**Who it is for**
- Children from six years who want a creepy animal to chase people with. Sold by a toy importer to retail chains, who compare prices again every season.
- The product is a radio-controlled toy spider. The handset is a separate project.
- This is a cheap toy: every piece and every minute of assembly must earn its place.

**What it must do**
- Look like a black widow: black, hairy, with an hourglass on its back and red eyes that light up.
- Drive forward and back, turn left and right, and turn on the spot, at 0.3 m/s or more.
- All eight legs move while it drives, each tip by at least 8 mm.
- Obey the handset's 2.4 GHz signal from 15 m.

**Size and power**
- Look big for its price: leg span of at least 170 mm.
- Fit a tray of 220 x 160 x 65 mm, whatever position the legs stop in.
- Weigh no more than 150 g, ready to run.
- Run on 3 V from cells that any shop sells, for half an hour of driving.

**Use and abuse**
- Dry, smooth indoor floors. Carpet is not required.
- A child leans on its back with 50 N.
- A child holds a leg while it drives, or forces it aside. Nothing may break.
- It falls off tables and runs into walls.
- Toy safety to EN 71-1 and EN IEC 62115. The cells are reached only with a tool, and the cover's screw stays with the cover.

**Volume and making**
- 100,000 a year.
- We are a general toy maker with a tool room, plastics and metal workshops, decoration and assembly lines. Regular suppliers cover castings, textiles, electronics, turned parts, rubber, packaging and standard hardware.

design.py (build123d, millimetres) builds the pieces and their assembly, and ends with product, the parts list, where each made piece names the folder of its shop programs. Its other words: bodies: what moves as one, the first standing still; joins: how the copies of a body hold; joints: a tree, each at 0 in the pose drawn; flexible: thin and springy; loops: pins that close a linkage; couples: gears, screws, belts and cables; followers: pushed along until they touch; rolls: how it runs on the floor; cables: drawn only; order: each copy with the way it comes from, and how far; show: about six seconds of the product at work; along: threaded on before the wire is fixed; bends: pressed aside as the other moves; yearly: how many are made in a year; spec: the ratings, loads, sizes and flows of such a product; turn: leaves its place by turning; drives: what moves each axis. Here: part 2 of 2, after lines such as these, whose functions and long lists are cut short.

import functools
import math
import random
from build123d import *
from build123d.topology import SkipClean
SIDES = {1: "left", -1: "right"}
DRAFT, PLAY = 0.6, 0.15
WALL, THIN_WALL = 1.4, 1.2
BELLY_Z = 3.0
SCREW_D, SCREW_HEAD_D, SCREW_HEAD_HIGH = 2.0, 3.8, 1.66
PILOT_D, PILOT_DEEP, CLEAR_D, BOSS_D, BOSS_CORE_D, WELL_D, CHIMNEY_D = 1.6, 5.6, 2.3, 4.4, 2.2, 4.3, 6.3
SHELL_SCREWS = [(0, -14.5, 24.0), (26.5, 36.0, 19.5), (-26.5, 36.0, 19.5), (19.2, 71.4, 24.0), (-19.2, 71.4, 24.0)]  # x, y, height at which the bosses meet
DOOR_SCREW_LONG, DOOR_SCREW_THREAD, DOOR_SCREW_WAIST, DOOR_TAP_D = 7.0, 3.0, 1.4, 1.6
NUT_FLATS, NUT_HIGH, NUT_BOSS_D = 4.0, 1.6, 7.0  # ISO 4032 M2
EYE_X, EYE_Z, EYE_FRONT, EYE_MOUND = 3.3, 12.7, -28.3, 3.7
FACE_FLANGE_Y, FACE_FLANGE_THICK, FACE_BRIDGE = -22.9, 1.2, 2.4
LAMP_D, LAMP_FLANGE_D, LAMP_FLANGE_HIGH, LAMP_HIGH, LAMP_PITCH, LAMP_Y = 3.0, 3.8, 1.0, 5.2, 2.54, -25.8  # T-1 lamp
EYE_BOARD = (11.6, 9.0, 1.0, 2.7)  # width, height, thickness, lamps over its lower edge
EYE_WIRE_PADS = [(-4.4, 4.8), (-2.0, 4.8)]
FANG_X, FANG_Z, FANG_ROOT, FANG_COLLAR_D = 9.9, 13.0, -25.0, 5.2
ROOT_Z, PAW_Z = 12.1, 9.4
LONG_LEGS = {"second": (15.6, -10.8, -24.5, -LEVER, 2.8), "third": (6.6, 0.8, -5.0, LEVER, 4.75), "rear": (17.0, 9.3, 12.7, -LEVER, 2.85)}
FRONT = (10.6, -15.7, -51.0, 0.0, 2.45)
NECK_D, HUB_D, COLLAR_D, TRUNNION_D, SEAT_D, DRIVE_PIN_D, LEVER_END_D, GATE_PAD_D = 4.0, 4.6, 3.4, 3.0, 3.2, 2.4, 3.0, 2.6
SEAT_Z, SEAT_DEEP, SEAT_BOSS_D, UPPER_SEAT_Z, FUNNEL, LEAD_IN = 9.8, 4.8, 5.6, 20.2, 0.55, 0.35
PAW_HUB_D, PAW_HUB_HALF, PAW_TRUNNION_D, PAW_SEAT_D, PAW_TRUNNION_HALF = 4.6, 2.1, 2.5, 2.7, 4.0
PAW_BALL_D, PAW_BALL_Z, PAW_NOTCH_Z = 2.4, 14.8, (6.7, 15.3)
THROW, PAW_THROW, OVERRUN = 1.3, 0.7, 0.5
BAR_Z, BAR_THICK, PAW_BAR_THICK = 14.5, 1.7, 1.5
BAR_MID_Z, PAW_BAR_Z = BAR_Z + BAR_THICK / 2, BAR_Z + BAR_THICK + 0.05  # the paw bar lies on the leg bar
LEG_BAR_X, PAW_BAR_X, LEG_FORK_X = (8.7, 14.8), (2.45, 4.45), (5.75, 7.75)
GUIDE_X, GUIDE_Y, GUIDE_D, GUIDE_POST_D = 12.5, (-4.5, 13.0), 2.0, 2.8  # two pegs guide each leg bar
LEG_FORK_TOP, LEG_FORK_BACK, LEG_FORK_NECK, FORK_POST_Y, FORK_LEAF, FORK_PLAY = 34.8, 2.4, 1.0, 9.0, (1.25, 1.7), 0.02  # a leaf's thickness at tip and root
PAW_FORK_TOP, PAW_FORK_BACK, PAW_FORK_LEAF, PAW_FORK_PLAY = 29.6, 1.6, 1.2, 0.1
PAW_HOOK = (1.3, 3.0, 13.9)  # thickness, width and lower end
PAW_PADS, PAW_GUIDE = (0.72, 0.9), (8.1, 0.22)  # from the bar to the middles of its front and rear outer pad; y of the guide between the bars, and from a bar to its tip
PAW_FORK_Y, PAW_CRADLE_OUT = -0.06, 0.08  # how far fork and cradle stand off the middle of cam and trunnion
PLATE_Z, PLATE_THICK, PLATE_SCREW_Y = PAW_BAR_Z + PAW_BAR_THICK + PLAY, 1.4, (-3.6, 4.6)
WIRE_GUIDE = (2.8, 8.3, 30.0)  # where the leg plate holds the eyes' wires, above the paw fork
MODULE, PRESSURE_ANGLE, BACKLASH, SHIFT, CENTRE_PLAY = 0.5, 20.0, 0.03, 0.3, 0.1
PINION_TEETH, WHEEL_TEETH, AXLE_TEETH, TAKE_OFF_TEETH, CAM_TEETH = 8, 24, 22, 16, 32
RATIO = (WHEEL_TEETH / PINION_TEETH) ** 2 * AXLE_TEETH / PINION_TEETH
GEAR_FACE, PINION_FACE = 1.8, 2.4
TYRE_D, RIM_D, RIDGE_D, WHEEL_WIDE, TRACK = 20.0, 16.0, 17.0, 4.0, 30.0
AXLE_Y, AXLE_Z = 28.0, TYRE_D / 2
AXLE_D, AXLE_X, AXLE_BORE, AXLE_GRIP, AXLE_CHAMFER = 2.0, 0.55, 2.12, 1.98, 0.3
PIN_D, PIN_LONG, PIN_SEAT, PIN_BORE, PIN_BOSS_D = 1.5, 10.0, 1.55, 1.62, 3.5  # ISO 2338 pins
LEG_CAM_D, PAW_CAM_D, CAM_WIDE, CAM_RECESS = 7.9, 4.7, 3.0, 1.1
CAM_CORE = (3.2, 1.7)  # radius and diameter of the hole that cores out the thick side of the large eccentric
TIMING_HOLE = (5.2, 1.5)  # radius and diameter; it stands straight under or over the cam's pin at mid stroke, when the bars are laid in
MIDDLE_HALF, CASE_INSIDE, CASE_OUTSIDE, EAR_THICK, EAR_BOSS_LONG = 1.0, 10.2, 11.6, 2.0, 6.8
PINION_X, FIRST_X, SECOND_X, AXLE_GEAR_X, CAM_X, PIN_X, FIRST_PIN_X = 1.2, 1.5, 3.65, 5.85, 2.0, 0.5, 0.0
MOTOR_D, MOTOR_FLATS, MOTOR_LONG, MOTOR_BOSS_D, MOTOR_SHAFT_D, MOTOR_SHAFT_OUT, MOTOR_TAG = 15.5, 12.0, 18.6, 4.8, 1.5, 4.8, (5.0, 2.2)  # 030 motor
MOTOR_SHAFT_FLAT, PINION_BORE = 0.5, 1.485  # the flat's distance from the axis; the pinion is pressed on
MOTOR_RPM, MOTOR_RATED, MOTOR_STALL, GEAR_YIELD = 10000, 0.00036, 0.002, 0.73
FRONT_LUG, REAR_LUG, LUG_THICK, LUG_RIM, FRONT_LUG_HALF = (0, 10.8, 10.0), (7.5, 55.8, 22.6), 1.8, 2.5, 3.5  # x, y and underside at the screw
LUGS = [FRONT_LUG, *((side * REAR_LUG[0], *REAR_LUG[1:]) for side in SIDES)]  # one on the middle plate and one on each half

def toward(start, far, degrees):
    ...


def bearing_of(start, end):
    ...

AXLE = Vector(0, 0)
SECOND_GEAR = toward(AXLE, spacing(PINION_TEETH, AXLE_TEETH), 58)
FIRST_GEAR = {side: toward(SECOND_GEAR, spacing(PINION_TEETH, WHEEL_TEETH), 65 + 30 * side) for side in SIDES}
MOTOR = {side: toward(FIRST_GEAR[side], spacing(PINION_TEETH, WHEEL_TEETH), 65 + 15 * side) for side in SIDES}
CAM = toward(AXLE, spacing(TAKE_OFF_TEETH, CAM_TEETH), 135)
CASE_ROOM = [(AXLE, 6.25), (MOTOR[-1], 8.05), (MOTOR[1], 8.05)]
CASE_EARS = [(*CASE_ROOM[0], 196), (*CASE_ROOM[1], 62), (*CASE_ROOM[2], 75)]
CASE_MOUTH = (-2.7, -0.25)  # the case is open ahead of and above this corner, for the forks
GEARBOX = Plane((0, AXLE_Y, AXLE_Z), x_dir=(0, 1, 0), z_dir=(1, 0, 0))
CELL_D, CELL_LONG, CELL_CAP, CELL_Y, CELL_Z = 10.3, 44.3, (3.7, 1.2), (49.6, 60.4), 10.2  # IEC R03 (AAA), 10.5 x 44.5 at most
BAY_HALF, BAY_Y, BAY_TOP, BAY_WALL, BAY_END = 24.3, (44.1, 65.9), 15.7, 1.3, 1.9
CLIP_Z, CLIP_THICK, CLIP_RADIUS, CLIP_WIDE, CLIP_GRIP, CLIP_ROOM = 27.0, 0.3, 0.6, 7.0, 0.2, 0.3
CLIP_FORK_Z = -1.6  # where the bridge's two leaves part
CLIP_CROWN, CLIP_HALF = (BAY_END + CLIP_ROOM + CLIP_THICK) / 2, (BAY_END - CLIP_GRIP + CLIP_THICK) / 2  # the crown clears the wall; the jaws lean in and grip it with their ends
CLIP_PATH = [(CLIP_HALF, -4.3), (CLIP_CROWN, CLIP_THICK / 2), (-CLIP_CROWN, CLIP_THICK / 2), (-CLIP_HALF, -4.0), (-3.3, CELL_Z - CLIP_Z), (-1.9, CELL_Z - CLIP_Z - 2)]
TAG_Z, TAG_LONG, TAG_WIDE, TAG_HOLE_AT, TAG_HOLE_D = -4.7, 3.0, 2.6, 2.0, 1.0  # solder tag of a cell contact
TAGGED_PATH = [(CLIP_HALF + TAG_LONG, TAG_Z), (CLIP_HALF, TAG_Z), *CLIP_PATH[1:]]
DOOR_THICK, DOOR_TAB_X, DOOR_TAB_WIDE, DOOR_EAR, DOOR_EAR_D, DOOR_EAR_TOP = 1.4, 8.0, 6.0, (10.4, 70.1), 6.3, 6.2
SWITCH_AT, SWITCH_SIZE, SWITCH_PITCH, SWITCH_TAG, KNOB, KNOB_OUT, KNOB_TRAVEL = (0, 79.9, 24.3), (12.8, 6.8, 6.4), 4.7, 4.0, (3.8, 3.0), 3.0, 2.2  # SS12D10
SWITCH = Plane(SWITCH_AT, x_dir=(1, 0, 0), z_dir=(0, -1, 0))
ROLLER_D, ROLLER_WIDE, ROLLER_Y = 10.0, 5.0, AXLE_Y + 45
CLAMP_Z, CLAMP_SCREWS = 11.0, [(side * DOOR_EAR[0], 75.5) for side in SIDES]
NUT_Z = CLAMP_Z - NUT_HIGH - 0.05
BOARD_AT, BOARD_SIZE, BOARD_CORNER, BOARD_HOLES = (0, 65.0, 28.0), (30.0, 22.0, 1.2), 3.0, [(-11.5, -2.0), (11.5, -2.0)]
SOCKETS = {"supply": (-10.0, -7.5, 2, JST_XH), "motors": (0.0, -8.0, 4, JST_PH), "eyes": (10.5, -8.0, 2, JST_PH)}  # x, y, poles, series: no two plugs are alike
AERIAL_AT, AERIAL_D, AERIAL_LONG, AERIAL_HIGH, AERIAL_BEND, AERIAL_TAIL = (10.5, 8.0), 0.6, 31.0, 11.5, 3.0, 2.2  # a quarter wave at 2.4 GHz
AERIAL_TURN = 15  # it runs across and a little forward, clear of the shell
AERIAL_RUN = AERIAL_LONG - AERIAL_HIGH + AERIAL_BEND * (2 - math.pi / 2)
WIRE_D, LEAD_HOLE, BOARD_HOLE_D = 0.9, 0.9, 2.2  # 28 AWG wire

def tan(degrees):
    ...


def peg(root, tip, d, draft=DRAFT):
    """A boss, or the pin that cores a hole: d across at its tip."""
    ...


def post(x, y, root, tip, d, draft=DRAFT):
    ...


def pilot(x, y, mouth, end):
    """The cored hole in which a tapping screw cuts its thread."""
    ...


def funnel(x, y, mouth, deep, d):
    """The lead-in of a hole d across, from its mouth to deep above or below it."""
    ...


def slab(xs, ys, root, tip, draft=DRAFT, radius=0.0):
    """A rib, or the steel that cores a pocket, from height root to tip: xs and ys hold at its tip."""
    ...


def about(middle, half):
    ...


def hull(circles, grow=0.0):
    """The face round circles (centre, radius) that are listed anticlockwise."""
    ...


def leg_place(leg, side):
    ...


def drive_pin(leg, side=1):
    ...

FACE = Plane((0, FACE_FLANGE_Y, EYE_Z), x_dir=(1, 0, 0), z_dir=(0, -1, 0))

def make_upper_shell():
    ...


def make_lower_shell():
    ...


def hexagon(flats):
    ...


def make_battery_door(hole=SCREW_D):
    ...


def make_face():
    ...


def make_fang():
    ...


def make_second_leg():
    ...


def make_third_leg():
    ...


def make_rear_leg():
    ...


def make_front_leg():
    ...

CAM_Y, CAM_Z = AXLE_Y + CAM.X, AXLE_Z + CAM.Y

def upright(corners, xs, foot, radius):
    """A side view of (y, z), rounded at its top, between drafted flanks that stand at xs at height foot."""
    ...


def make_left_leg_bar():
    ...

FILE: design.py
def paw_fork_gap():
    half, under = PAW_CAM_D / 2 + PAW_FORK_PLAY, PAW_FORK_TOP - PAW_FORK_BACK
    rear = [(half + 0.7, PAW_BAR_Z - 0.5), (half, PAW_BAR_Z + 0.7), (half - (under - PAW_BAR_Z) * tan(DRAFT), under)]
    return upright([(CAM_Y + PAW_FORK_Y + way * y, z) for way in SIDES for y, z in rear[::way]], (PAW_BAR_X[0] - 1, PAW_BAR_X[1] + 1), PAW_BAR_Z, 1.0)


def make_left_paw_bar():
    """Its hook draws the front leg up, and the leg's weight lowers it: a hand that lifts the leg only takes it off the hook. Its fork is a hairpin spring."""
    middle, wide, half = sum(PAW_BAR_X) / 2, PAW_BAR_X[1] - PAW_BAR_X[0], PAW_CAM_D / 2 + PAW_FORK_PLAY + PAW_FORK_LEAF
    knee, top = (middle, FRONT[1] + (middle - FRONT[0]) * tan(FRONT[2])), PAW_BAR_Z + PAW_BAR_THICK
    thick, hook_wide, low = PAW_HOOK
    rear = [(half, PAW_BAR_Z), (half - (PAW_FORK_TOP - PAW_BAR_Z) * tan(DRAFT), PAW_FORK_TOP)]
    with BuildPart() as bar:
        with BuildSketch(Plane.XY.offset(PAW_BAR_Z)):
            with Locations(knee):
                Rectangle(wide, CAM_Y - half + 0.5 - knee[1], align=(Align.CENTER, Align.MIN))
            SlotCenterPoint(((knee[0] + FRONT[0]) / 2, (knee[1] + FRONT[1]) / 2), knee, wide)
            with Locations(leg_place(FRONT, 1) * Pos(PAW_BALL_D / 2, 0)):
                RectangleRounded(2 * thick + 0.3, hook_wide + 0.3, 0.3)
        extrude(amount=PAW_BAR_THICK)
        add(leg_place(FRONT, 1) * slab((PAW_BALL_D / 2, PAW_BALL_D / 2 + thick), about(0, hook_wide / 2), top - 0.5, low))
        add(upright([(CAM_Y + PAW_FORK_Y + way * y, z) for way in SIDES for y, z in rear[::way]], (PAW_BAR_X[0] + 0.05, PAW_BAR_X[1] - 0.05), PAW_BAR_Z, 2.0))
        add(paw_fork_gap(), mode=Mode.SUBTRACT)
    return bar.part


def mirrored(shape, plane=Plane.YZ):
    with BuildPart() as other:
        add(shape)
        mirror(about=plane, mode=Mode.REPLACE)
    return other.part


def make_right_leg_bar():
    return mirrored(make_left_leg_bar())


def make_right_paw_bar():
    return mirrored(make_left_paw_bar())


def make_leg_plate():
    top, reach, notch = PLATE_Z + PLATE_THICK, SEAT_D / 2 + FUNNEL + 0.7, FORK_POST_Y - THROW - OVERRUN - 0.4
    second, _, rear = (Vector(leg[:2]) for leg in LONG_LEGS.values())
    nose, inner = SHELL_SCREWS[0][1], LEG_FORK_X[0] - 0.4
    edge = [(0, nose), (inner + 1, nose), (inner + 1, FRONT[1] - 3.4), (FRONT[0], FRONT[1] - 3.4), (second.X, second.Y - 2.4), (second.X + 1, second.Y),
            (rear.X + 1, rear.Y), (rear.X - 2, rear.Y + 0.7), (GUIDE_X - 2, rear.Y + 0.7), (GUIDE_X - 4, notch), (inner, notch), (inner, WIRE_GUIDE[1] + 1), (0, WIRE_GUIDE[1] + 1)]
    with BuildPart() as plate:
        with BuildSketch(Plane.XY.offset(PLATE_Z)):
            Polygon(*edge, align=None)
            with Locations(second, rear):
                Circle(reach)
            with Locations((GUIDE_X, GUIDE_Y[0])):
                Circle(GUIDE_D / 2 + 0.05, mode=Mode.SUBTRACT)
            mirror(about=Plane.YZ)
            with Locations([(0, y) for y in PLATE_SCREW_Y]):
                Circle(CLEAR_D / 2, mode=Mode.SUBTRACT)
            with Locations(SHELL_SCREWS[0][:2]):
                Circle(CHIMNEY_D / 2 + 0.22, mode=Mode.SUBTRACT)
        extrude(amount=PLATE_THICK)
        for side in SIDES:
            for x, y, *_ in LONG_LEGS.values():  # capped seats for the upper trunnions
                add(post(side * x, y, top, UPPER_SEAT_Z + 1.0, SEAT_D + 1.2, 12))
                add([post(side * x, y, PLATE_Z, UPPER_SEAT_Z, SEAT_D), funnel(side * x, y, PLATE_Z, FUNNEL, SEAT_D)], mode=Mode.SUBTRACT)
            for way in SIDES:  # fingers that keep the front leg's trunnions in their cradle
                add(leg_place(FRONT, side) * slab(about(0, 0.7), (way * (PAW_HUB_HALF + 0.3), way * (PAW_TRUNNION_HALF - 0.1)), PLATE_Z + 0.2, PAW_Z + PAW_SEAT_D / 2))
            pads = [(PAW_BAR_X[1] + out, y) for out, y in zip(PAW_PADS, PLATE_SCREW_Y)] + [(GUIDE_X, y) for y in (0, rear.Y - 1.5)]
            for x, y in pads:  # tapered pads keep the leg bar down; the inner ones guide the paw bar along the screws' bosses
                add(slab(about(side * x, 0.5), about(y, 1.1), PLATE_Z + 0.2, BAR_Z + BAR_THICK + PLAY, 8))
        add(slab(about(0, PAW_BAR_X[0] - PAW_GUIDE[1]), about(PAW_GUIDE[0], THIN_WALL / 2), PLATE_Z + 0.2, BAR_Z + BAR_THICK + PLAY, 8))  # guides the paw bars from between them
        x, y, z = WIRE_GUIDE
        add(slab(about(x, WIRE_D + 1.3), about(y, 0.6), top, z + 2))
        add(slab(about(x, WIRE_D + 0.25), about(y, 1), z + 2, z - 1), mode=Mode.SUBTRACT)
    return plate.part


# ================================================================ gears and gearbox
def gear_section(teeth, shift=0.0):
    """An involute gear with a tooth on +x."""
    angle, pitch = math.radians(PRESSURE_ANGLE), MODULE * teeth / 2
    base, tip, root = pitch * math.cos(angle), pitch + MODULE * (1 + shift), pitch - MODULE * (1.25 - shift)
    involute = lambda a: math.tan(a) - a
    half = lambda r: (MODULE * (math.pi / 2 + 2 * shift * math.tan(angle)) - BACKLASH) / (2 * pitch) + involute(angle) - involute(math.acos(min(base / r, 1)))
    start, edges = max(base, root), []
    for k in range(teeth):
        spot = lambda r, way, tooth=k: toward(AXLE, r, 360 * tooth / teeth + way * math.degrees(half(r)))
        radii = [start + (tip - start) * share for share in (0, 0.15, 0.5, 1)]
        edges += [Edge.make_spline([spot(r, way) for r in radii]) for way in (-1, 1)]
        edges += [Edge.make_line(spot(tip, -1), spot(tip, 1)), Edge.make_line(spot(root, 1), spot(root, -1, k + 1))]
        edges += [Edge.make_line(spot(root, way), spot(start, way)) for way in (-1, 1) if start > root]
    face = Face(Wire(edges))
    return face if face.normal_at().Z > 0 else -face


def make_pinion():
    with BuildPart() as pinion:
        extrude(gear_section(PINION_TEETH, SHIFT), PINION_FACE - 0.1)
        add(post(0, 0, 0, PINION_FACE, PINION_BORE, 0).split(Plane.YZ.offset(MOTOR_SHAFT_FLAT), Keep.BOTTOM), mode=Mode.SUBTRACT)
    return pinion.part


def make_compound_gear():
    with BuildPart() as gear:
        extrude(gear_section(WHEEL_TEETH, -SHIFT), GEAR_FACE)
        extrude(gear_section(PINION_TEETH, SHIFT), GEAR_FACE + PINION_FACE)
        Hole(PIN_BORE / 2)
    return gear.part


def make_axle_gear():
    with BuildPart() as gear:
        extrude(gear_section(AXLE_TEETH, -SHIFT), GEAR_FACE)
        extrude(gear_section(TAKE_OFF_TEETH), CASE_INSIDE - 2 * PLAY - AXLE_GEAR_X)
        Hole(AXLE_GRIP / 2)
        add(peg((0, 0, 0), (0, 0, 0.3), AXLE_GRIP, 45), mode=Mode.SUBTRACT)
    return gear.part


def make_cam_gear():
    with BuildPart() as gear:
        extrude(Pos(0, 0, 2 * CAM_WIDE) * gear_section(CAM_TEETH), GEAR_FACE)
        add(post(0, THROW, 2 * CAM_WIDE, CAM_WIDE, LEG_CAM_D - 0.04))
        add(post(PAW_THROW, 0, CAM_WIDE, 0, PAW_CAM_D - 0.05))
        Hole(PIN_BORE / 2)
        with Locations((0, -TIMING_HOLE[0])):
            Hole(TIMING_HOLE[1] / 2)
        add(post(0, CAM_CORE[0], 2 * CAM_WIDE + GEAR_FACE, CAM_WIDE + THIN_WALL, CAM_CORE[1]), mode=Mode.SUBTRACT)
        add(post(0, 0, 2 * CAM_WIDE + GEAR_FACE, 2 * CAM_WIDE + GEAR_FACE - CAM_RECESS, PIN_BOSS_D + 0.6), mode=Mode.SUBTRACT)
    return gear.part


def motor_section(grow=0.0):
    with BuildSketch() as section:
        Circle(MOTOR_D / 2 + grow)
        Rectangle(2 * MOTOR_D, MOTOR_FLATS + 2 * grow, mode=Mode.INTERSECT)
    return section.face()


def motor_seat(side):
    """Where the motor of that side's wheel lies: one flat faces the other side's first gear, beside which it runs."""
    return Pos(MOTOR[side]) * Rot(0, 0, bearing_of(FIRST_GEAR[-side], MOTOR[side]) - 90)


def ears():
    return [toward(centre, radius + THIN_WALL + 2.35, degrees) for centre, radius, degrees in CASE_EARS]


def ear_sections(grow=0.0):
    return [hull([(ear, BOSS_D / 2 + 0.15 + grow), (toward(ear, -4, row[2]), BOSS_D / 2 + 0.15 + grow)]) for ear, row in zip(ears(), CASE_EARS)]


def case_rooms(side):
    """What the core forms in a gearbox half: the gears' room, the mouth for the forks, and the sleeve of the other side's motor."""
    deep, end = CASE_INSIDE - MIDDLE_HALF, MIDDLE_HALF + MOTOR_LONG + PLAY
    gears = Solid.extrude_taper(Pos(0, 0, MIDDLE_HALF) * hull(CASE_ROOM, deep * tan(DRAFT)), (0, 0, deep), DRAFT)
    mouth = slab((CASE_MOUTH[0] - 14, CASE_MOUTH[0]), (CASE_MOUTH[1], CASE_MOUTH[1] + 36), MIDDLE_HALF, CASE_INSIDE)
    sleeve = Solid.make_loft([(Pos(0, 0, z) * motor_section(0.08 + (end - z) * tan(2 * DRAFT))).outer_wire() for z in (CASE_INSIDE - 1, end)], True)
    return [gears, mouth, motor_seat(-side) * sleeve]


def lug_hole(lug):
    seat = GEARBOX.to_local_coords(Vector(lug))
    return peg(seat - (0, 1, 0), seat + (0, LUG_THICK + 1, 0), CLEAR_D, 0)


def gearbox_half(side):
    """A half with its open face toward -z."""
    high, end, sleeve_end = CASE_OUTSIDE - MIDDLE_HALF, MIDDLE_HALF + MOTOR_LONG + PLAY + THIN_WALL, CASE_OUTSIDE + 3.5
    with BuildPart() as half:
        extrude(Pos(0, 0, MIDDLE_HALF) * hull(CASE_ROOM, THIN_WALL + high * tan(DRAFT)), high, taper=DRAFT)
        with BuildPart(mode=Mode.PRIVATE) as sleeve:  # it ends in a hood that keeps the motor in, and leaves the tags free
            loft([Pos(0, 0, z) * motor_section(THIN_WALL + (end - z) * tan(2 * DRAFT)) for z in (CASE_OUTSIDE - 0.5, end)], ruled=True)
            add(slab(about(0, MOTOR_D), (-MOTOR_BOSS_D / 2 - 0.2, MOTOR_D), end + 1, sleeve_end, 3), mode=Mode.SUBTRACT)
        add(motor_seat(-side) * sleeve.part)
        for section in ear_sections():
            extrude(Pos(0, 0, MIDDLE_HALF) * section, EAR_THICK if side > 0 else EAR_BOSS_LONG, taper=DRAFT)
        lug, taper = GEARBOX.to_local_coords(Vector(REAR_LUG)), (CASE_OUTSIDE - REAR_LUG[0]) * tan(DRAFT)
        add(slab((lug.X - 8, lug.X + LUG_RIM), (lug.Y + taper, lug.Y + LUG_THICK - taper), MIDDLE_HALF, CASE_OUTSIDE))
        add([*case_rooms(side), lug_hole(REAR_LUG)], mode=Mode.SUBTRACT)
        extrude(Pos(0, 0, CASE_INSIDE) * hull([(CAM, 3.2), (toward(CAM, 9, 10), 4.5)]), CASE_OUTSIDE - CASE_INSIDE)
        gear_long = GEAR_FACE + PINION_FACE + PLAY
        for at, start, pin in ((FIRST_GEAR[side], FIRST_X + gear_long, FIRST_PIN_X), (SECOND_GEAR, SECOND_X + gear_long, PIN_X),
                               (CAM, CAM_X + 2 * CAM_WIDE + GEAR_FACE - CAM_RECESS + PLAY, PIN_X)):
            add(post(at.X, at.Y, CASE_INSIDE, start, PIN_BOSS_D))
            add(post(at.X, at.Y, start, pin + PIN_LONG + 0.1, PIN_SEAT), mode=Mode.SUBTRACT)
            add(post(at.X, at.Y, start, start + 0.25, PIN_SEAT, 45), mode=Mode.SUBTRACT)
        add(post(MOTOR[side].X, MOTOR[side].Y, CASE_INSIDE, MOTOR_SHAFT_OUT - MIDDLE_HALF + PLAY, 2.2))  # keeps the pinion from walking off its shaft
        add(post(0, 0, CASE_INSIDE - PLAY, TRACK / 2 - WHEEL_WIDE / 2 - 0.4, BOSS_D, 0))
        add(post(0, 0, CASE_INSIDE - 1, TRACK / 2, AXLE_BORE, 0), mode=Mode.SUBTRACT)
        add([post(ear.X, ear.Y, 0, CASE_OUTSIDE, CLEAR_D, 0) if side > 0 else pilot(ear.X, ear.Y, MIDDLE_HALF, MIDDLE_HALF + EAR_BOSS_LONG) for ear in ears()], mode=Mode.SUBTRACT)
    return half.part


def make_left_gearbox_half():
    return gearbox_half(1)


def make_right_gearbox_half():
    return mirrored(gearbox_half(-1), Plane.XY)


def make_gearbox_plate():
    rim = [(centre, radius + THIN_WALL + 0.1) for centre, radius in CASE_ROOM]
    lug = GEARBOX.to_local_coords(Vector(FRONT_LUG))
    gusset = Vector(lug.X + 2 * LUG_RIM + 0.2, lug.Y + LUG_THICK / 2)
    with BuildPart() as plate:
        with BuildSketch():
            add(hull(rim + [(CAM, 3.3), (gusset, LUG_RIM + 0.1)]))
            add(ear_sections())
            with Locations(*ears()):
                Circle(CLEAR_D / 2, mode=Mode.SUBTRACT)
            with Locations(*MOTOR.values()):
                Circle(MOTOR_BOSS_D / 2 + 0.05, mode=Mode.SUBTRACT)
        extrude(amount=MIDDLE_HALF, both=True)
        add(slab((lug.X - LUG_RIM, gusset.X), (lug.Y, lug.Y + LUG_THICK), -FRONT_LUG_HALF, FRONT_LUG_HALF, 0))
        add(lug_hole(FRONT_LUG), mode=Mode.SUBTRACT)
        for side in SIDES:
            for at, end, d, bottom, bore in ((FIRST_GEAR[side], FIRST_X - PLAY, PIN_BOSS_D, FIRST_PIN_X - 0.05, PIN_SEAT),
                                             (SECOND_GEAR, SECOND_X - PLAY, PIN_BOSS_D + 0.4, PIN_X - 0.05, PIN_SEAT),
                                             (CAM, CAM_X - PLAY, PIN_BOSS_D, PIN_X - 0.05, PIN_SEAT),
                                             (AXLE, SECOND_X - 0.4, 4.2, AXLE_X - 0.1, AXLE_BORE)):
                add(post(at.X, at.Y, side * MIDDLE_HALF, side * end, d))
                add(post(at.X, at.Y, side * end, side * bottom, bore, 0), mode=Mode.SUBTRACT)
            # room for the first gear's teeth
            add(post(FIRST_GEAR[side].X, FIRST_GEAR[side].Y, side * SECOND_X, side * (FIRST_X - PLAY), MODULE * (WHEEL_TEETH + 2.4)), mode=Mode.SUBTRACT)
    return plate.part


AXLE_LONG = TRACK / 2 + WHEEL_WIDE / 2 - AXLE_X


def make_half_axle():
    with BuildPart() as axle:  # knurled 0.05 proud under its gear and its wheel, so that it still passes its bore
        add(post(0, 0, 0, AXLE_LONG, AXLE_D, 0))
        chamfer(axle.edges().filter_by(GeomType.CIRCLE), AXLE_CHAMFER)
    return axle.part


def turned(half_profile):
    """A ring from half its section, (radius, z) with z from its middle plane outward and back."""
    with BuildPart() as ring:
        with BuildSketch(Plane.XZ):
            Polygon(*half_profile, *[(r, -z) for r, z in half_profile[::-1]], align=None)
        revolve(axis=Axis.Z)
    return ring.part


def make_wheel():
    half, web, bore, rim = WHEEL_WIDE / 2, THIN_WALL / 2, AXLE_GRIP / 2, RIM_D / 2
    return turned([(bore, half - 0.3), (bore + 0.3, half), (2.4, half), (2.5, web),
                   (rim - 1.3, web), (rim - 1.2, half), (rim - 0.3, half), (rim, half - 0.3), (rim, web), (RIDGE_D / 2, web - 0.2)])


def make_tyre():
    half, web, seat = WHEEL_WIDE / 2, THIN_WALL / 2, RIM_D / 2 - 0.2  # stretched over the rim
    with BuildPart() as tyre:
        add(turned([(RIDGE_D / 2 - 0.2, web - 0.15), (seat, web + 0.05), (seat, half), (TYRE_D / 2, half)]))
        fillet(tyre.edges().filter_by(GeomType.CIRCLE).group_by(SortBy.RADIUS)[-1], 0.8)
    return tyre.part


def make_roller():
    half, web, bore, rim = ROLLER_WIDE / 2, WALL / 2, PIN_BORE / 2, ROLLER_D / 2
    with BuildPart() as roller:
        add(turned([(bore, half), (2.0, half), (2.1, web), (rim - 1.6, web), (rim - 1.5, half - 0.3), (rim, half - 0.3)]))
        fillet(roller.edges().filter_by(GeomType.CIRCLE).group_by(SortBy.RADIUS)[-1], 1.0)
    return roller.part


# ================================================================ electrics
def make_tail_clamp():
    """Keeps the roller's pin in its cradle and the door's nut in its pocket. It carries the switch, which drops between its cheeks with its wires on."""
    (long, high, deep), top = SWITCH_SIZE, CLAMP_Z + PLATE_THICK
    half, front, seat = long / 2 + 0.15, SWITCH_AT[1] - deep - 0.15, SWITCH_AT[2] - high / 2
    with BuildPart() as clamp:
        with BuildSketch(Plane.XY.offset(CLAMP_Z)):
            with Locations((0, CLAMP_SCREWS[0][1] - 0.5)):
                SlotCenterToCenter(2 * CLAMP_SCREWS[0][0], BOSS_D + 0.7)
                RectangleRounded(2 * (half + THIN_WALL) + 0.6, 6.8, 0.4)
            SlotCenterPoint((DOOR_EAR[0], (DOOR_EAR[1] + CLAMP_SCREWS[0][1] - 1) / 2), DOOR_EAR, BOSS_D + 0.6)
            with Locations(*CLAMP_SCREWS, DOOR_EAR):
                Circle(CLEAR_D / 2, mode=Mode.SUBTRACT)
        extrude(amount=PLATE_THICK)
        add(slab(about(0, half + 0.5), about(SWITCH_AT[1] - deep / 2, 0.6), top, seat))
        for side in SIDES:
            add(slab((side * half, side * (half + THIN_WALL)), (front - THIN_WALL, SWITCH_AT[1] - 2), top, SWITCH_AT[2] + 1))
            add(slab((side * (SWITCH_PITCH + 0.9), side * (half + 0.5)), (front - THIN_WALL + 0.1, front), top, SWITCH_AT[2] + 0.8))
            add(slab((side * (ROLLER_WIDE / 2 + 0.7), side * (PIN_LONG / 2 - 0.4)), about(ROLLER_Y + 0.2, 1.0), CLAMP_Z + 0.2, ROLLER_D / 2 + PIN_D / 2 + 0.03))
    return clamp.part


def contact(path, leaves):
    """A spring clip that straddles an end wall of the bay, with a leaf for each cell."""
    wide = max(leaves) - min(leaves) + CLIP_WIDE
    with BuildPart() as clip:
        with BuildSketch(Plane.XZ):
            with BuildLine():
                FilletPolyline(*path, radius=CLIP_RADIUS + CLIP_THICK / 2)
            trace(line_width=CLIP_THICK)
        extrude(amount=wide / 2, both=True)
        if len(leaves) > 1:
            add(slab((-5, 0), about(0, wide / 2 - CLIP_WIDE), path[-1][1] - 1, CLIP_FORK_Z, 0), mode=Mode.SUBTRACT)
    return clip.part


BRIDGE_LEAVES = about(0, (CELL_Y[1] - CELL_Y[0]) / 2)
TAG_FREE = TAG_LONG - CLIP_RADIUS - 2 * CLIP_THICK  # the narrow end of the tag


def make_cell_contact():
    end = TAGGED_PATH[0][0]
    with BuildPart() as clip:
        add(contact(TAGGED_PATH, [0]))
        add([slab((end - TAG_FREE, end + 1), (way * TAG_WIDE / 2, way * CLIP_WIDE), TAG_Z - 1, TAG_Z + 1, 0) for way in SIDES], mode=Mode.SUBTRACT)
        add(post(CLIP_HALF + TAG_HOLE_AT, 0, TAG_Z - 1, TAG_Z + 1, TAG_HOLE_D, 0), mode=Mode.SUBTRACT)
    return clip.part


def make_bridge_contact():
    return contact(CLIP_PATH, BRIDGE_LEAVES)


def socket_pins(name):
    """Where a socket's pins stand on the receiver board."""
    x, y, poles, (pitch, *_) = SOCKETS[name]
    return [(x + pitch * (k - (poles - 1) / 2), y) for k in range(poles)]


def board_outline():
    x, y = BOARD_SIZE[0] / 2, BOARD_SIZE[1] / 2
    return [(-x, -y), (x, -y), (x, y - BOARD_CORNER), (x - BOARD_CORNER, y), (BOARD_CORNER - x, y), (-x, y - BOARD_CORNER)]


def make_receiver_board():
    with BuildPart() as board:
        with BuildSketch():
            Polygon(*board_outline(), align=None)
            with Locations(*BOARD_HOLES):
                Circle(BOARD_HOLE_D / 2, mode=Mode.SUBTRACT)
            for name, (*_, series) in SOCKETS.items():
                with Locations(*socket_pins(name)):
                    Circle(series[5] / 2, mode=Mode.SUBTRACT)
            with Locations(AERIAL_AT):
                Circle(LEAD_HOLE / 2, mode=Mode.SUBTRACT)
        extrude(amount=BOARD_SIZE[2])
    return board.part


def make_aerial():
    with BuildPart() as aerial:
        with BuildLine(Plane.XZ):
            FilletPolyline((0, -AERIAL_TAIL), (0, AERIAL_HIGH), (-AERIAL_RUN, AERIAL_HIGH), radius=AERIAL_BEND)
        with BuildSketch(Plane.XY.offset(-AERIAL_TAIL)):
            Circle(AERIAL_D / 2)
        sweep()
    return aerial.part


def make_eye_board():
    wide, high, thick, below = EYE_BOARD
    with BuildPart() as board:
        with BuildSketch():
            with Locations((0, high / 2 - below)):
                Rectangle(wide, high)
            with Locations(*[(side * EYE_X, way * LAMP_PITCH / 2) for side in SIDES for way in SIDES], *EYE_WIRE_PADS):
                Circle(LEAD_HOLE / 2, mode=Mode.SUBTRACT)
        extrude(amount=thick)
    return board.part


# ================================================================ bought parts
def pan_screw(shank):
    """A cross-recessed pan head on a shank of (radius, z), from its tip up."""
    with BuildPart() as screw:
        with BuildSketch(Plane.XZ):
            Polygon((0, shank[0][1]), *shank, (SCREW_HEAD_D / 2, 0), (SCREW_HEAD_D / 2, 0.96), (1.3, SCREW_HEAD_HIGH), (0, SCREW_HEAD_HIGH), align=None)
        revolve(axis=Axis.Z)
        with Locations((0, 0, SCREW_HEAD_HIGH)), PolarLocations(0, 2, angular_range=180):
            Box(2.0, 0.5, 1.8, mode=Mode.SUBTRACT)
    return screw.part


def make_screw(length):
    return pan_screw([(0.2, -length), (SCREW_D / 2, 1.6 - length), (SCREW_D / 2, 0)])


def make_door_screw():
    tip, step = -DOOR_SCREW_LONG, DOOR_SCREW_THREAD - DOOR_SCREW_LONG
    return pan_screw([(SCREW_D / 2 - 0.3, tip), (SCREW_D / 2, tip + 0.3), (SCREW_D / 2, step), (DOOR_SCREW_WAIST / 2, step), (DOOR_SCREW_WAIST / 2, 0)])


def make_door_nut():
    with BuildPart() as nut:
        extrude(hexagon(NUT_FLATS), NUT_HIGH)
        Hole(SCREW_D / 2)
    return nut.part


def make_pin():
    with BuildPart() as pin:
        add(post(0, 0, 0, PIN_LONG, PIN_D, 0))
        chamfer(pin.edges().filter_by(GeomType.CIRCLE), 0.15)
    return pin.part


def make_motor():
    with BuildPart() as motor:
        extrude(motor_section(), -MOTOR_LONG)
        fillet(motor.edges().group_by(Axis.Z)[0], 1.0)
        add(post(0, 0, -MOTOR_LONG - 1.0, 1.2, MOTOR_BOSS_D, 0))
        add([slab(about(side * MOTOR_TAG[0], 0.15), about(0, 0.75), -MOTOR_LONG, -MOTOR_LONG - MOTOR_TAG[1], 0) for side in SIDES])
        add(post(0, 0, -MOTOR_LONG, 1.2, MOTOR_SHAFT_D + 0.06, 0), mode=Mode.SUBTRACT)
    return motor.part


def make_motor_shaft():
    with BuildPart() as shaft:
        add(post(0, 0, 0.1 - MOTOR_LONG, MOTOR_SHAFT_OUT, MOTOR_SHAFT_D, 0))
        chamfer(shaft.edges().sort_by(Axis.Z)[-1], 0.2)
        add(slab((MOTOR_SHAFT_FLAT, MOTOR_SHAFT_D), about(0, MOTOR_SHAFT_D), MIDDLE_HALF + PINION_X, MOTOR_SHAFT_OUT, 0), mode=Mode.SUBTRACT)
    return shaft.part


def make_cell():
    with BuildPart() as cell:
        with BuildSketch(Plane.XZ) as section:
            Rectangle(CELL_D / 2, CELL_LONG - CELL_CAP[1], align=Align.MIN)
            chamfer(section.vertices().group_by(Axis.X)[-1], 0.4)
            Rectangle(CELL_CAP[0] / 2, CELL_LONG, align=Align.MIN)
        revolve(axis=Axis.Z)
    return cell.part


def make_lamp():
    leads = FACE_FLANGE_Y + FACE_FLANGE_THICK + EYE_BOARD[2] + 0.8 - LAMP_Y
    with BuildPart() as lamp:
        add(post(0, 0, 0, LAMP_HIGH, LAMP_D, 0))
        fillet(lamp.edges().sort_by(Axis.Z)[-1], LAMP_D / 2 - 0.05)
        add(post(0, 0, 0, LAMP_FLANGE_HIGH, LAMP_FLANGE_D, 0))
        add([slab(about(0, 0.25), about(way * LAMP_PITCH / 2, 0.25), 0, -leads, 0) for way in SIDES])
    return lamp.part


def make_switch():
    long, wide, high = SWITCH_SIZE
    with BuildPart() as switch:
        add(slab(about(0, long / 2), about(0, wide / 2), 0, high, 0))
        add([slab(about(k * SWITCH_PITCH, 0.65), about(0, 0.3), high, high + SWITCH_TAG, 0) for k in (-1, 0, 1)])
        add(slab(about(0, (KNOB[0] + KNOB_TRAVEL) / 2 + 0.02), about(0, KNOB[1] / 2 + 0.05), 0, 0.5, 0), mode=Mode.SUBTRACT)
        add(slab(about(0, long / 2 - 0.5), about(0, wide / 2 - 0.5), 0.5, 3.6, 0), mode=Mode.SUBTRACT)
    return switch.part


def make_switch_knob():
    with BuildPart() as knob:
        add(slab(about(0, KNOB[0] / 2), about(0, KNOB[1] / 2), -KNOB_OUT, 0.55, 0))
        fillet(knob.edges().group_by(Axis.Z)[0], 0.4)
        add(slab(about(0, KNOB[0] / 2 + KNOB_TRAVEL + 0.3), about(0, SWITCH_SIZE[1] / 2 - 0.55), 0.55, 3.55, 0))
    return knob.part


def socket_size(name):
    _, _, poles, (pitch, ends, wide, high, *_) = SOCKETS[name]
    return pitch * (poles - 1) + ends, wide, high


def plug_nose(name, grow, top):
    """The keyed part of a plug that enters its socket."""
    long, wide, _ = socket_size(name)
    return [slab(about(0, long / 2 - 0.6 + grow), about(0, wide / 2 - 0.75 + grow), 1.5, top, 0), slab(about(0, long / 2 - 2.35 + grow), (0, wide / 2), 1.5, top, 0)]


def make_socket(name):
    (long, wide, high), (middle, _, _, series) = socket_size(name), SOCKETS[name]
    with BuildPart() as socket:
        add(slab(about(0, long / 2), about(0, wide / 2), 0, high, 0))
        add([slab(about(x - middle, series[5] / 3), about(series[4], series[5] / 3), 0, -BOARD_SIZE[2] - 1.2, 0) for x, _ in socket_pins(name)])
        add(plug_nose(name, -0.01, high), mode=Mode.SUBTRACT)
    return socket.part


def make_plug(name):
    long, wide, high = socket_size(name)
    with BuildPart() as plug:
        add(plug_nose(name, 0, high + 0.2))
        add(slab(about(0, long / 2 - 0.05), about(0, wide / 2), high + 0.2, SOCKETS[name][3][6], 0))
    return plug.part

# ================================================================ where everything stands
def on_shaft(side, at, out, degrees=0.0):
    """On an axis of the gearbox, out from the middle plane, with z outward."""
    return Plane((side * out, AXLE_Y + at.X, AXLE_Z + at.Y), x_dir=Vector(0, 1, 0).rotate(Axis.X, degrees), z_dir=(side, 0, 0)).location


def meshed(at, degrees, teeth, other_at, other_teeth):
    """The turn at which a gear meshes with one that stands at degrees."""
    line = bearing_of(at, other_at)
    return line + 180 + ((line - degrees) * teeth / 360 + 0.5) * 360 / other_teeth


def turns(side):
    """The turn of each gear of a side."""
    cam = 90 - 90 * side
    axle = meshed(CAM, cam, CAM_TEETH, AXLE, TAKE_OFF_TEETH)
    second = meshed(AXLE, axle, AXLE_TEETH, SECOND_GEAR, PINION_TEETH)
    first = meshed(SECOND_GEAR, second, WHEEL_TEETH, FIRST_GEAR[side], PINION_TEETH)
    return dict(cam=cam, axle=axle, second=second, first=first, motor=meshed(FIRST_GEAR[side], first, WHEEL_TEETH, MOTOR[side], PINION_TEETH))


def motor_place(side):
    return on_shaft(side, MOTOR[side], -MIDDLE_HALF, bearing_of(FIRST_GEAR[-side], MOTOR[side]) - 90)


PAW_LIFT = math.degrees(math.asin(-PAW_THROW * math.sin(math.radians(FRONT[2])) / (PAW_BALL_Z - PAW_Z)))


def paw_place(side):
    return leg_place(FRONT, side) * Pos(0, 0, PAW_Z) * Rot(0, -side * PAW_LIFT, 0) * Pos(0, 0, -PAW_Z)


FLIP = Rot(180, 0, 0)
BOARD = Pos(BOARD_AT)
BOARD_TOP = BOARD * Pos(0, 0, BOARD_SIZE[2])
EYE_BOARD_PLACE = Plane((0, FACE_FLANGE_Y + FACE_FLANGE_THICK, EYE_Z), x_dir=(-1, 0, 0), z_dir=(0, 1, 0)).location
CLIP_X = BAY_HALF + BAY_END / 2
SHORT_SCREWS = ([Pos(x, y, z + LUG_THICK) for x, y, z in LUGS] + [Pos(0, y, PLATE_Z + PLATE_THICK) for y in PLATE_SCREW_Y] + [Pos(x, y, CLAMP_Z + PLATE_THICK) for x, y in CLAMP_SCREWS]
                + [BOARD_TOP * Pos(x, y) for x, y in BOARD_HOLES])
SOCKET_PLACES = {name: BOARD_TOP * Pos(x, y - series[4]) for name, (x, y, _, series) in SOCKETS.items()}

if __name__ == "__main__":
    compound_gear, pinion, axle_gear, cam_gear, pin = make_compound_gear(), make_pinion(), make_axle_gear(), make_cam_gear(), make_pin()
    motor, motor_shaft, half_axle, wheel, tyre = make_motor(), make_motor_shaft(), make_half_axle(), make_wheel(), make_tyre()
    fang, lamp, cell, cell_contact = make_fang(), make_lamp(), make_cell(), make_cell_contact()
    short_screw, shell_screw, gearbox_screw = make_screw(6), make_screw(8), make_screw(10)
    assembly = Compound(children=[
        Location() * make_lower_shell(),  # Lower shell-1
        Location() * make_upper_shell(),  # Upper shell-1
        Location() * make_battery_door(),  # Battery door-1
        FACE.location * make_face(),  # Face-1
        *[Pos(side * FANG_X, FANG_ROOT, FANG_Z) * Rot(0, 0, -90) * fang for side in SIDES],  # Fang
        *[Pos(side * EYE_X, LAMP_Y, EYE_Z) * Rot(90, 0, 0) * lamp for side in SIDES],  # Eye lamp
        EYE_BOARD_PLACE * make_eye_board(),  # Eye board-1
        *[paw_place(side) * make_front_leg() for side in SIDES],  # Front leg
        *[leg_place(LONG_LEGS["second"], side) * make_second_leg() for side in SIDES],  # Second leg
        *[leg_place(LONG_LEGS["third"], side) * make_third_leg() for side in SIDES],  # Third leg
        *[leg_place(LONG_LEGS["rear"], side) * make_rear_leg() for side in SIDES],  # Rear leg
        Location() * make_left_leg_bar(),  # Left leg bar-1
        Location() * make_right_leg_bar(),  # Right leg bar-1
        Pos(0, PAW_THROW, 0) * make_left_paw_bar(),  # Left paw bar-1
        Pos(0, -PAW_THROW, 0) * make_right_paw_bar(),  # Right paw bar-1
        Location() * make_leg_plate(),  # Leg plate-1
        GEARBOX.location * make_gearbox_plate(),  # Gearbox plate-1
        GEARBOX.location * make_left_gearbox_half(),  # Left gearbox half-1
        GEARBOX.location * make_right_gearbox_half(),  # Right gearbox half-1
        *[motor_place(side) * motor for side in SIDES],  # Motor
        *[on_shaft(side, MOTOR[side], -MIDDLE_HALF, turns(side)["motor"]) * motor_shaft for side in SIDES],  # Motor shaft
        *[on_shaft(side, MOTOR[side], PINION_X, turns(side)["motor"]) * pinion for side in SIDES],  # Pinion
        *[on_shaft(side, FIRST_GEAR[side], FIRST_X, turns(side)["first"]) * compound_gear for side in SIDES],  # Compound gear
        *[on_shaft(side, SECOND_GEAR, SECOND_X, turns(side)["second"]) * compound_gear for side in SIDES],  # Compound gear
        *[on_shaft(side, AXLE, AXLE_GEAR_X, turns(side)["axle"]) * axle_gear for side in SIDES],  # Axle gear
        *[on_shaft(side, CAM, CAM_X, turns(side)["cam"]) * cam_gear for side in SIDES],  # Cam gear
        *[on_shaft(side, FIRST_GEAR[side], FIRST_PIN_X) * pin for side in SIDES],  # Pin
        *[on_shaft(side, at, PIN_X) * pin for at in (SECOND_GEAR, CAM) for side in SIDES],  # Pin
        Pos(-PIN_LONG / 2, ROLLER_Y, ROLLER_D / 2) * Rot(0, 90, 0) * pin,  # Pin-7
        *[on_shaft(side, AXLE, AXLE_X) * half_axle for side in SIDES],  # Half axle
        *[on_shaft(side, AXLE, TRACK / 2) * wheel for side in SIDES],  # Wheel
        *[on_shaft(side, AXLE, TRACK / 2) * tyre for side in SIDES],  # Tyre
        Pos(0, ROLLER_Y, ROLLER_D / 2) * Rot(0, 90, 0) * make_roller(),  # Roller-1
        Location() * make_tail_clamp(),  # Tail clamp-1
        SWITCH.location * make_switch(),  # Switch-1
        SWITCH.location * Pos(KNOB_TRAVEL / 2, 0, 0) * make_switch_knob(),  # Switch knob-1
        *[Pos(-way * CELL_LONG / 2, y, CELL_Z) * Rot(0, 90 * way, 0) * cell for y, way in zip(CELL_Y, SIDES)],  # Cell
        *[Pos(-CLIP_X, y, CLIP_Z) * Rot(0, 0, 180) * cell_contact for y in CELL_Y],  # Cell contact
        Pos(CLIP_X, sum(CELL_Y) / 2, CLIP_Z) * make_bridge_contact(),  # Bridge contact-1
        BOARD * make_receiver_board(),  # Receiver board-1
        BOARD_TOP * Pos(AERIAL_AT) * Rot(0, 0, AERIAL_TURN) * make_aerial(),  # Aerial-1
        SOCKET_PLACES["supply"] * make_socket("supply"),  # Supply socket-1
        SOCKET_PLACES["supply"] * make_plug("supply"),  # Supply plug-1
        SOCKET_PLACES["motors"] * make_socket("motors"),  # Motor socket-1
        SOCKET_PLACES["motors"] * make_plug("motors"),  # Motor plug-1
        SOCKET_PLACES["eyes"] * make_socket("eyes"),  # Socket-1
        SOCKET_PLACES["eyes"] * make_plug("eyes"),  # Plug-1
        Pos(*DOOR_EAR, NUT_Z) * make_door_nut(),  # Door nut-1
        Pos(*DOOR_EAR, DOOR_EAR_TOP - DOOR_THICK) * FLIP * make_door_screw(),  # Door screw-1
        *[place * short_screw for place in SHORT_SCREWS],  # Short screw
        *[Pos(x, y, top - WALL) * FLIP * shell_screw for x, y, top in SHELL_SCREWS],  # Shell screw
        *[on_shaft(1, ear, MIDDLE_HALF + EAR_THICK) * gearbox_screw for ear in ears()],  # Gearbox screw
    ])


# ================================================================ the product
def both(name):
    return [f"{name}-1", f"{name}-2"]


def run(name, first, last):
    return [f"{name}-{k}" for k in range(first, last + 1)]


X, Y, Z = [1, 0, 0], [0, 1, 0], [0, 0, 1]
bodies, joints, couples, loops, followers, drives, joins = {"body": ["Lower shell-1"]}, [], [], [], [], [], []


def joint(name, kind, copies, at, axis, **more):
    """A moving body, and its joint on the spider's body."""
    bodies[name] = copies
    joints.append({"name": name, "type": kind, "on": "body", "moves": name, "at": list(at), "axis": axis, **more})


for k, (side, name) in enumerate(SIDES.items(), 1):
    train = {"wheel": (AXLE, AXLE_GEAR_X, [f"Axle gear-{k}", f"Half axle-{k}", f"Wheel-{k}", f"Tyre-{k}"]),
             "second gear": (SECOND_GEAR, SECOND_X, [f"Compound gear-{k + 2}"]),
             "first gear": (FIRST_GEAR[side], FIRST_X, [f"Compound gear-{k}"]),
             "rotor": (MOTOR[side], 0, [f"Pinion-{k}", f"Motor shaft-{k}"]),
             "cam": (CAM, CAM_X + CAM_WIDE, [f"Cam gear-{k}"])}
    for part, (at, out, copies) in train.items():
        joint(f"{name} {part}", "hinge", copies, on_shaft(side, at, out + 1).position, X)
    for follows, drive, ratio in (("second gear", "wheel", AXLE_TEETH / PINION_TEETH), ("first gear", "second gear", WHEEL_TEETH / PINION_TEETH),
                                  ("rotor", "first gear", WHEEL_TEETH / PINION_TEETH), ("cam", "wheel", TAKE_OFF_TEETH / CAM_TEETH)):
        couples.append({"follows": f"{name} {follows}", "drive": f"{name} {drive}", "ratio": -ratio, "between": [train[follows][2][0], train[drive][2][0]]})
    drives.append({"joint": f"{name} wheel", "by": [f"Motor-{k}", f"Motor shaft-{k}"], "speed": round(6 * MOTOR_RPM / RATIO),
                   "rated": round(MOTOR_RATED * RATIO * GEAR_YIELD, 3), "peak": round(MOTOR_STALL * RATIO * GEAR_YIELD, 3)})

    bar, paw_bar = f"{name} leg bar", f"{name} paw bar"
    joint(bar, "slide", [f"{bar.capitalize()}-1"], (side * GUIDE_X, 0, BAR_MID_Z), Y, range=[-THROW, THROW])
    joint(paw_bar, "slide", [f"{paw_bar.capitalize()}-1"], (side * sum(PAW_BAR_X) / 2, 0, PAW_BAR_Z + PAW_BAR_THICK / 2), Y, range=list(about(-side * PAW_THROW, PAW_THROW)))
    loops += [{"between": [bar, f"{name} cam"], "type": "slot", "at": [side * sum(LEG_FORK_X) / 2, CAM_Y, CAM_Z + THROW], "axis": X, "along": Z},
              {"between": [paw_bar, f"{name} cam"], "type": "slot", "at": [side * sum(PAW_BAR_X) / 2, CAM_Y + side * PAW_THROW, CAM_Z], "axis": X, "along": Z}]
    for pair, leg in LONG_LEGS.items():
        swing = round(math.degrees(THROW / abs(leg[3] * math.cos(math.radians(leg[2])))) + 0.4, 1)
        joint(f"{name} {pair} leg", "hinge", [f"{pair.capitalize()} leg-{k}"], (side * leg[0], leg[1], ROOT_Z), Z, range=[-swing, swing])
        loops.append({"between": [bar, f"{name} {pair} leg"], "type": "slot", "at": list(drive_pin(leg, side)), "axis": Z, "along": X})
    across, lift = list(-leg_place(FRONT, side).y_axis.direction), [round(way * (PAW_LIFT + 1) - side * PAW_LIFT, 1) for way in (-1, 1)]
    joint(f"{name} front leg", "hinge", [f"Front leg-{k}"], (side * FRONT[0], FRONT[1], PAW_Z), across, range=lift)
    followers.append({"joint": f"{name} front leg", "between": [f"Front leg-{k}", *bodies[paw_bar]], "toward": -1})

    joins += [[f"{hub}-{k}", f"{seat}-{k}", "press"] for hub, seat in (("Pinion", "Motor shaft"), ("Axle gear", "Half axle"), ("Wheel", "Half axle"), ("Tyre", "Wheel"))]
    joins += [[f"Eye lamp-{k}", "Eye board-1", "solder"], [f"Cell contact-{k}", "Lower shell-1", "clamp"]]

joint("roller", "hinge", ["Roller-1"], (0, ROLLER_Y, ROLLER_D / 2), X)
joint("switch", "slide", ["Switch knob-1"], SWITCH_AT, X, range=[-KNOB_TRAVEL, 0], holds_by=["Switch-1", "Switch knob-1"])
joins += [["Bridge contact-1", "Lower shell-1", "clamp"], ["Aerial-1", "Receiver board-1", "solder"]]
SOCKET_COPIES, PLUG_COPIES = ["Supply socket-1", "Motor socket-1", "Socket-1"], ["Supply plug-1", "Motor plug-1", "Plug-1"]
joins += [pair for socket, plug in zip(SOCKET_COPIES, PLUG_COPIES) for pair in ([socket, "Receiver board-1", "solder"], [plug, socket, "press"])]


def moulded(name, material, finish):
    return {"folder": name.lower().replace(" ", "_"), "material": material, "finish": finish}


def put(copies, way=None, travel=30):
    return {"put": [copies] if isinstance(copies, str) else copies, **({"from": way, "travel": travel} if way else {})}


def gear_train(k, side):
    way = [side, 0, 0]
    return [put([f"Pin-{k}", f"Pin-{k + 2}", f"Pin-{k + 4}"], way), put(f"Pinion-{k}", way), put(f"Compound gear-{k}", way), put(f"Compound gear-{k + 2}", way),
            {"group": f"axle {k}", "steps": [put(f"Half axle-{k}"), put(f"Axle gear-{k}", way)]}, put(f"@axle {k}", way), put(f"Cam gear-{k}", way)]


def wheel_on(k, side):
    return [{"group": f"wheel {k}", "steps": [put(f"Wheel-{k}"), put(f"Tyre-{k}", [side, 0, 0])]}, put(f"@wheel {k}", [side, 0, 0])]


def wire(colour, leaves, points, arrives):
    """A 28 AWG wire through points, with the ways in which it leaves the first and arrives at the last."""
    ways = [Vector(leaves), *((Vector(b) - Vector(a)).normalized() + (Vector(c) - Vector(b)).normalized() for a, b, c in zip(points, points[1:], points[2:])), Vector(arrives)]
    return {"d": WIRE_D, "finish": f"{colour} plastic", "through": [["body", list(point), list(way.normalized())] for point, way in zip(points, ways)]}


def pole(socket, k):
    return (BOARD_TOP * Pos(*socket_pins(socket)[k], SOCKETS[socket][3][6])).position


def motor_tag(side, way):
    return (motor_place(side) * Pos(way * MOTOR_TAG[0], 0, 0.5 - MOTOR_LONG - MOTOR_TAG[1])).position


def switch_tag(k):
    return SWITCH.from_local_coords((k * SWITCH_PITCH, 0, SWITCH_SIZE[2] + SWITCH_TAG))


def contact_tag(k):
    return Vector(-CLIP_X - CLIP_HALF - TAG_HOLE_AT, CELL_Y[k], CLIP_Z + TAG_Z)


def eye_pad(k):
    return (EYE_BOARD_PLACE * Pos(*EYE_WIRE_PADS[k], EYE_BOARD[2])).position


def eye_run(side):
    """Over the gearbox, through the waist and through the leg plate's guide, where a dab of hot melt holds it."""
    x = WIRE_GUIDE[0] + side * (WIRE_D / 2 + 0.1)
    return [(x + 6.7, 52, 44), (x + 4.5, 40, 46), (x + 3, 28, 43), (x, 17, 34.5), (x, *WIRE_GUIDE[1:]), (x + 1.8, -8, 27), (x + 2, -15.5, 23.5)]


DOWN = [0, 0, -1]
ACETAL = "acetal (POM)"
MOTOR_NAME = "030 flat brushed DC motor with D shaft, 3 V 0.7 W, 10000 rpm at 0.22 A, 1 A stalled"
SWITCH_NAME = "slide switch SS12D10, 30 V 3 A, with detent and a 3 mm knob"
# Motor rail: 3 V from two AAA cells; 0.5 A with both tyres spinning against a wall, 1.2 A for a moment at the start, 2.1 A at the most. Plus goes through the slide switch (3 A)
# to the receiver's plug J1 (3 A) and its resettable fuse (holds 0.75 A, trips at 1.5 A: on a short or reversed cells); minus goes straight to J1.
# Contacts, switch and plug are soldered into one harness on the bench, and drop into the shell from above.
# Logic rail: 3.3 V, 35 mA, from the step-up converter U2, which works down to 0.9 V. On cells run down to 1.1 V each, the motor rail dips to 1.5 V at a start and 1.0 V at a reversal.
# Left and right motor: 0.22 A each, 1 A stalled; an H-bridge each (Q1 to Q8, 4 A) on a 0.1 ohm shunt, by the four-pole plug J2.
# The radio controller U1 ramps each motor up and down in 0.2 s, reads its shunt, and cuts it after 0.5 s over 0.4 A (a held wheel draws 0.5 to 0.7 A) until the stick is let go.
# Eye lamps: 5.5 mA each, a resistor each on the eye board; an output of U1, by plug J3.
# U1 stops both motors when the signal is lost; the switch cuts everything.
cables = [
    wire("red", Z, [contact_tag(1), (-26.8, 63, 28.6), (-22.5, 66.2, 27.5), (-15, 66.6, 23), (-6, 66, 21.5), switch_tag(0)], (0.6, 1, 0.4)),
    wire("red", (0, -1, 0), [switch_tag(1), (0, 64.5, 24.5), (-7, 67, 25.5), (-14, 67.3, 25.8), (-18.5, 65, 30), (-19, 63, 38), (-15.5, 59.5, 43), pole("supply", 0)], DOWN),
    wire("black", Z, [contact_tag(0), (-27, 48.8, 31), (-21.5, 50, 39.5), (-13, 54, 43.5), pole("supply", 1)], DOWN),
    wire("blue", (-0.3, 0.5, 1), [motor_tag(1, -1), (-21.3, 33, 37.5), (-15, 42, 44), (-4.5, 52, 45), pole("motors", 1)], DOWN),
    wire("white", (0, 1, 0.6), [motor_tag(1, 1), (-16, 44.5, 41), (-6.5, 52.5, 43.5), pole("motors", 0)], DOWN),
    wire("blue", (0, 1, 1), [motor_tag(-1, 1), (20, 53, 32), (15, 60.5, 41), (6.5, 60, 43), pole("motors", 3)], DOWN),
    wire("white", (0, 0.7, 1), [motor_tag(-1, -1), (19.5, 51, 39), (14, 60, 44), (5, 60, 45), pole("motors", 2)], DOWN),
    wire("green", Z, [pole("eyes", 1), *eye_run(1), eye_pad(0)], (0, -1, -1.5)),
    wire("yellow", Z, [pole("eyes", 0), *eye_run(-1), eye_pad(1)], (0, -1, -1.5)),
]
product = {
    "name": "Radio-controlled black widow spider",
    "yearly": 100000,
    "pieces": {
        **{name: moulded(name, "ABS", "black plastic") for name in ("Lower shell", "Upper shell", "Battery door", "Face", "Leg plate", "Tail clamp", "Wheel")},
        **{name: moulded(name, "PA6", "grey plastic") for name in ("Gearbox plate", "Left gearbox half", "Right gearbox half")},  # the axles run in these
        # Legs are of impact-grade PP, which bends under a hand or in a fall and doesn't snap; the fangs are soft
        **{name: moulded(name, "PP", "black plastic") for name in ("Front leg", "Second leg", "Third leg", "Rear leg")},
        "Fang": moulded("Fang", "TPE", "black plastic"),
        **{name: moulded(name, ACETAL, "white plastic") for name in ("Pinion", "Compound gear", "Axle gear", "Cam gear", "Left leg bar", "Right leg bar", "Left paw bar", "Right paw bar")},
        "Roller": moulded("Roller", ACETAL, "black plastic"),
        "Tyre": moulded("Tyre", "TPE", "black rubber"),
        "Half axle": {"folder": "half_axle", "material": "cold-heading steel C10C", "finish": "nickel"},
        "Cell contact": {"folder": "cell_contact", "material": "phosphor bronze", "finish": "nickel", "flexible": True},
        "Bridge contact": {"folder": "bridge_contact", "material": "phosphor bronze", "finish": "nickel", "flexible": True},
        "Aerial": {"folder": "aerial", "material": "copper", "finish": "tin"},
        "Receiver board": {"folder": "receiver_board", "material": "FR4", "finish": "green plastic"},
        "Eye board": {"folder": "eye_board", "material": "FR4", "finish": "green plastic"},
        "Motor": {"bought": MOTOR_NAME, "material": "steel", "finish": "zinc steel", "grams": 10.7},
        "Motor shaft": {"bought": MOTOR_NAME, "material": "steel", "finish": "steel", "grams": 0.3},
        "Switch": {"bought": SWITCH_NAME, "material": "steel", "finish": "zinc steel", "grams": 1.2},
        "Switch knob": {"bought": SWITCH_NAME, "material": "PA6", "finish": "black plastic", "grams": 0.2},
        "Eye lamp": {"bought": "red T-1 LED lamp, 3 mm, 2 V 10 mA, leads cut to length", "material": "epoxy", "finish": "#e3241b plastic", "grams": 0.1},
        **{name: {"bought": kind, "material": "PA6", "finish": "white plastic", "grams": grams} for name, kind, grams in (
            ("Supply socket", "JST B2B-XH-A socket, 2 poles, 3 A", 0.25), ("Supply plug", "JST XHP-2 plug, 2 poles, 3 A", 0.2),
            ("Motor socket", "JST B4B-PH-K socket, 4 poles, 2 A", 0.25), ("Motor plug", "JST PHR-4 plug, 4 poles, 2 A", 0.25),
            ("Socket", "JST B2B-PH-K socket, 2 poles, 2 A", 0.15), ("Plug", "JST PHR-2 plug, 2 poles, 2 A", 0.15))},
        "Cell": {"bought": "CELL AAA", "grams": 11.5},
        "Pin": {"bought": "ISO2338 1.5x10"},
        "Short screw": {"bought": "TAPPING 2x6"},
        "Door screw": {"bought": "captive pan-head screw M2x7 for battery doors, waisted shank, thread 3 long", "material": "steel", "finish": "zinc steel", "grams": 0.22,
                       "threads": [{"male": True, "d": SCREW_D, "pitch": 0.4, "from": [0, 0, DOOR_SCREW_THREAD - DOOR_SCREW_LONG], "to": [0, 0, -DOOR_SCREW_LONG]}]},
        "Door nut": {"bought": "ISO4032 M2"},
        "Shell screw": {"bought": "TAPPING 2x8"},
        "Gearbox screw": {"bought": "TAPPING 2x10"},
    },
    "bodies": bodies,
    "joins": joins,
    "joints": joints,
    "couples": couples,
    "loops": loops,
    "followers": followers,
    "drives": drives,
    "rolls": {"along": [0, -1, 0], "wheels": [["left wheel", "Tyre-1"], ["right wheel", "Tyre-2"], ["roller", "Roller-1"]]},
    "bends": [[contact, cell] for k, cell in enumerate(both("Cell"), 1) for contact in (f"Cell contact-{k}", "Bridge contact-1")],
    "cables": cables,
    "order": [
        put("Lower shell-1"),
        {"group": "roller", "steps": [put("Roller-1"), put("Pin-7", X)]}, put("@roller", Z),
        put("Door nut-1", Z), put("Tail clamp-1", Z), put(run("Short screw", 6, 7), Z),
        put(both("Cell contact") + ["Bridge contact-1"], Z), put(["Switch-1", "Switch knob-1"], Z),
        {"group": "gearbox", "steps": [
            put("Gearbox plate-1"), put(["Motor-1", "Motor shaft-1"], [-1, 0, 0]), put(["Motor-2", "Motor shaft-2"], X),
            *gear_train(1, 1), put("Left gearbox half-1", X), *gear_train(2, -1), put("Right gearbox half-1", [-1, 0, 0]),
            put(run("Gearbox screw", 1, 3), X), *wheel_on(1, 1), *wheel_on(2, -1)]},
        put("@gearbox", Z, 40), put(run("Short screw", 1, 3), Z, 45),
        put([copy for pair in ("Front", "Second", "Third", "Rear") for copy in both(f"{pair} leg")], Z, 45),
        put(["Left leg bar-1", "Right leg bar-1"], Z, 40), put(["Left paw bar-1", "Right paw bar-1"], Z, 40),
        put("Leg plate-1", Z), put(run("Short screw", 4, 5), Z),
        {"group": "face", "steps": [put("Face-1"), put(both("Eye lamp"), [0, 1, 0]), put("Eye board-1", [0, 1, 0])]}, put("@face", Z), put(both("Fang"), Z),
        {"group": "receiver", "steps": [put("Receiver board-1"), put(SOCKET_COPIES, Z), put("Aerial-1", Z)]},
        put("@receiver", Z), put(run("Short screw", 8, 9), Z), put(PLUG_COPIES, Z),
        put("Upper shell-1", Z, 50), put(run("Shell screw", 1, 5), DOWN),
        put(both("Cell"), DOWN),
        {"put": ["Battery door-1"], "turn": {"at": [0, BAY_Y[0] - BAY_WALL - 0.1, BELLY_Z + 0.3], "axis": X, "angle": -15}, "path": [[0, 3, -0.8], [0, 0, -15]]},
        put("Door screw-1", DOWN),
    ],
    "show": [{"light": True, "seconds": 0.5}, {"move": {"roll": 250}, "seconds": 3, "steady": True}, {"move": {"roll": 0}, "seconds": 2.5, "steady": True}],
    "spec": {"size": [190, 130, 60], "grams": 120, "volts": 3,
             "loads": [{"on": "Upper shell-1", "newtons": 50, "way": DOWN}]},  # a child leans on its back
}
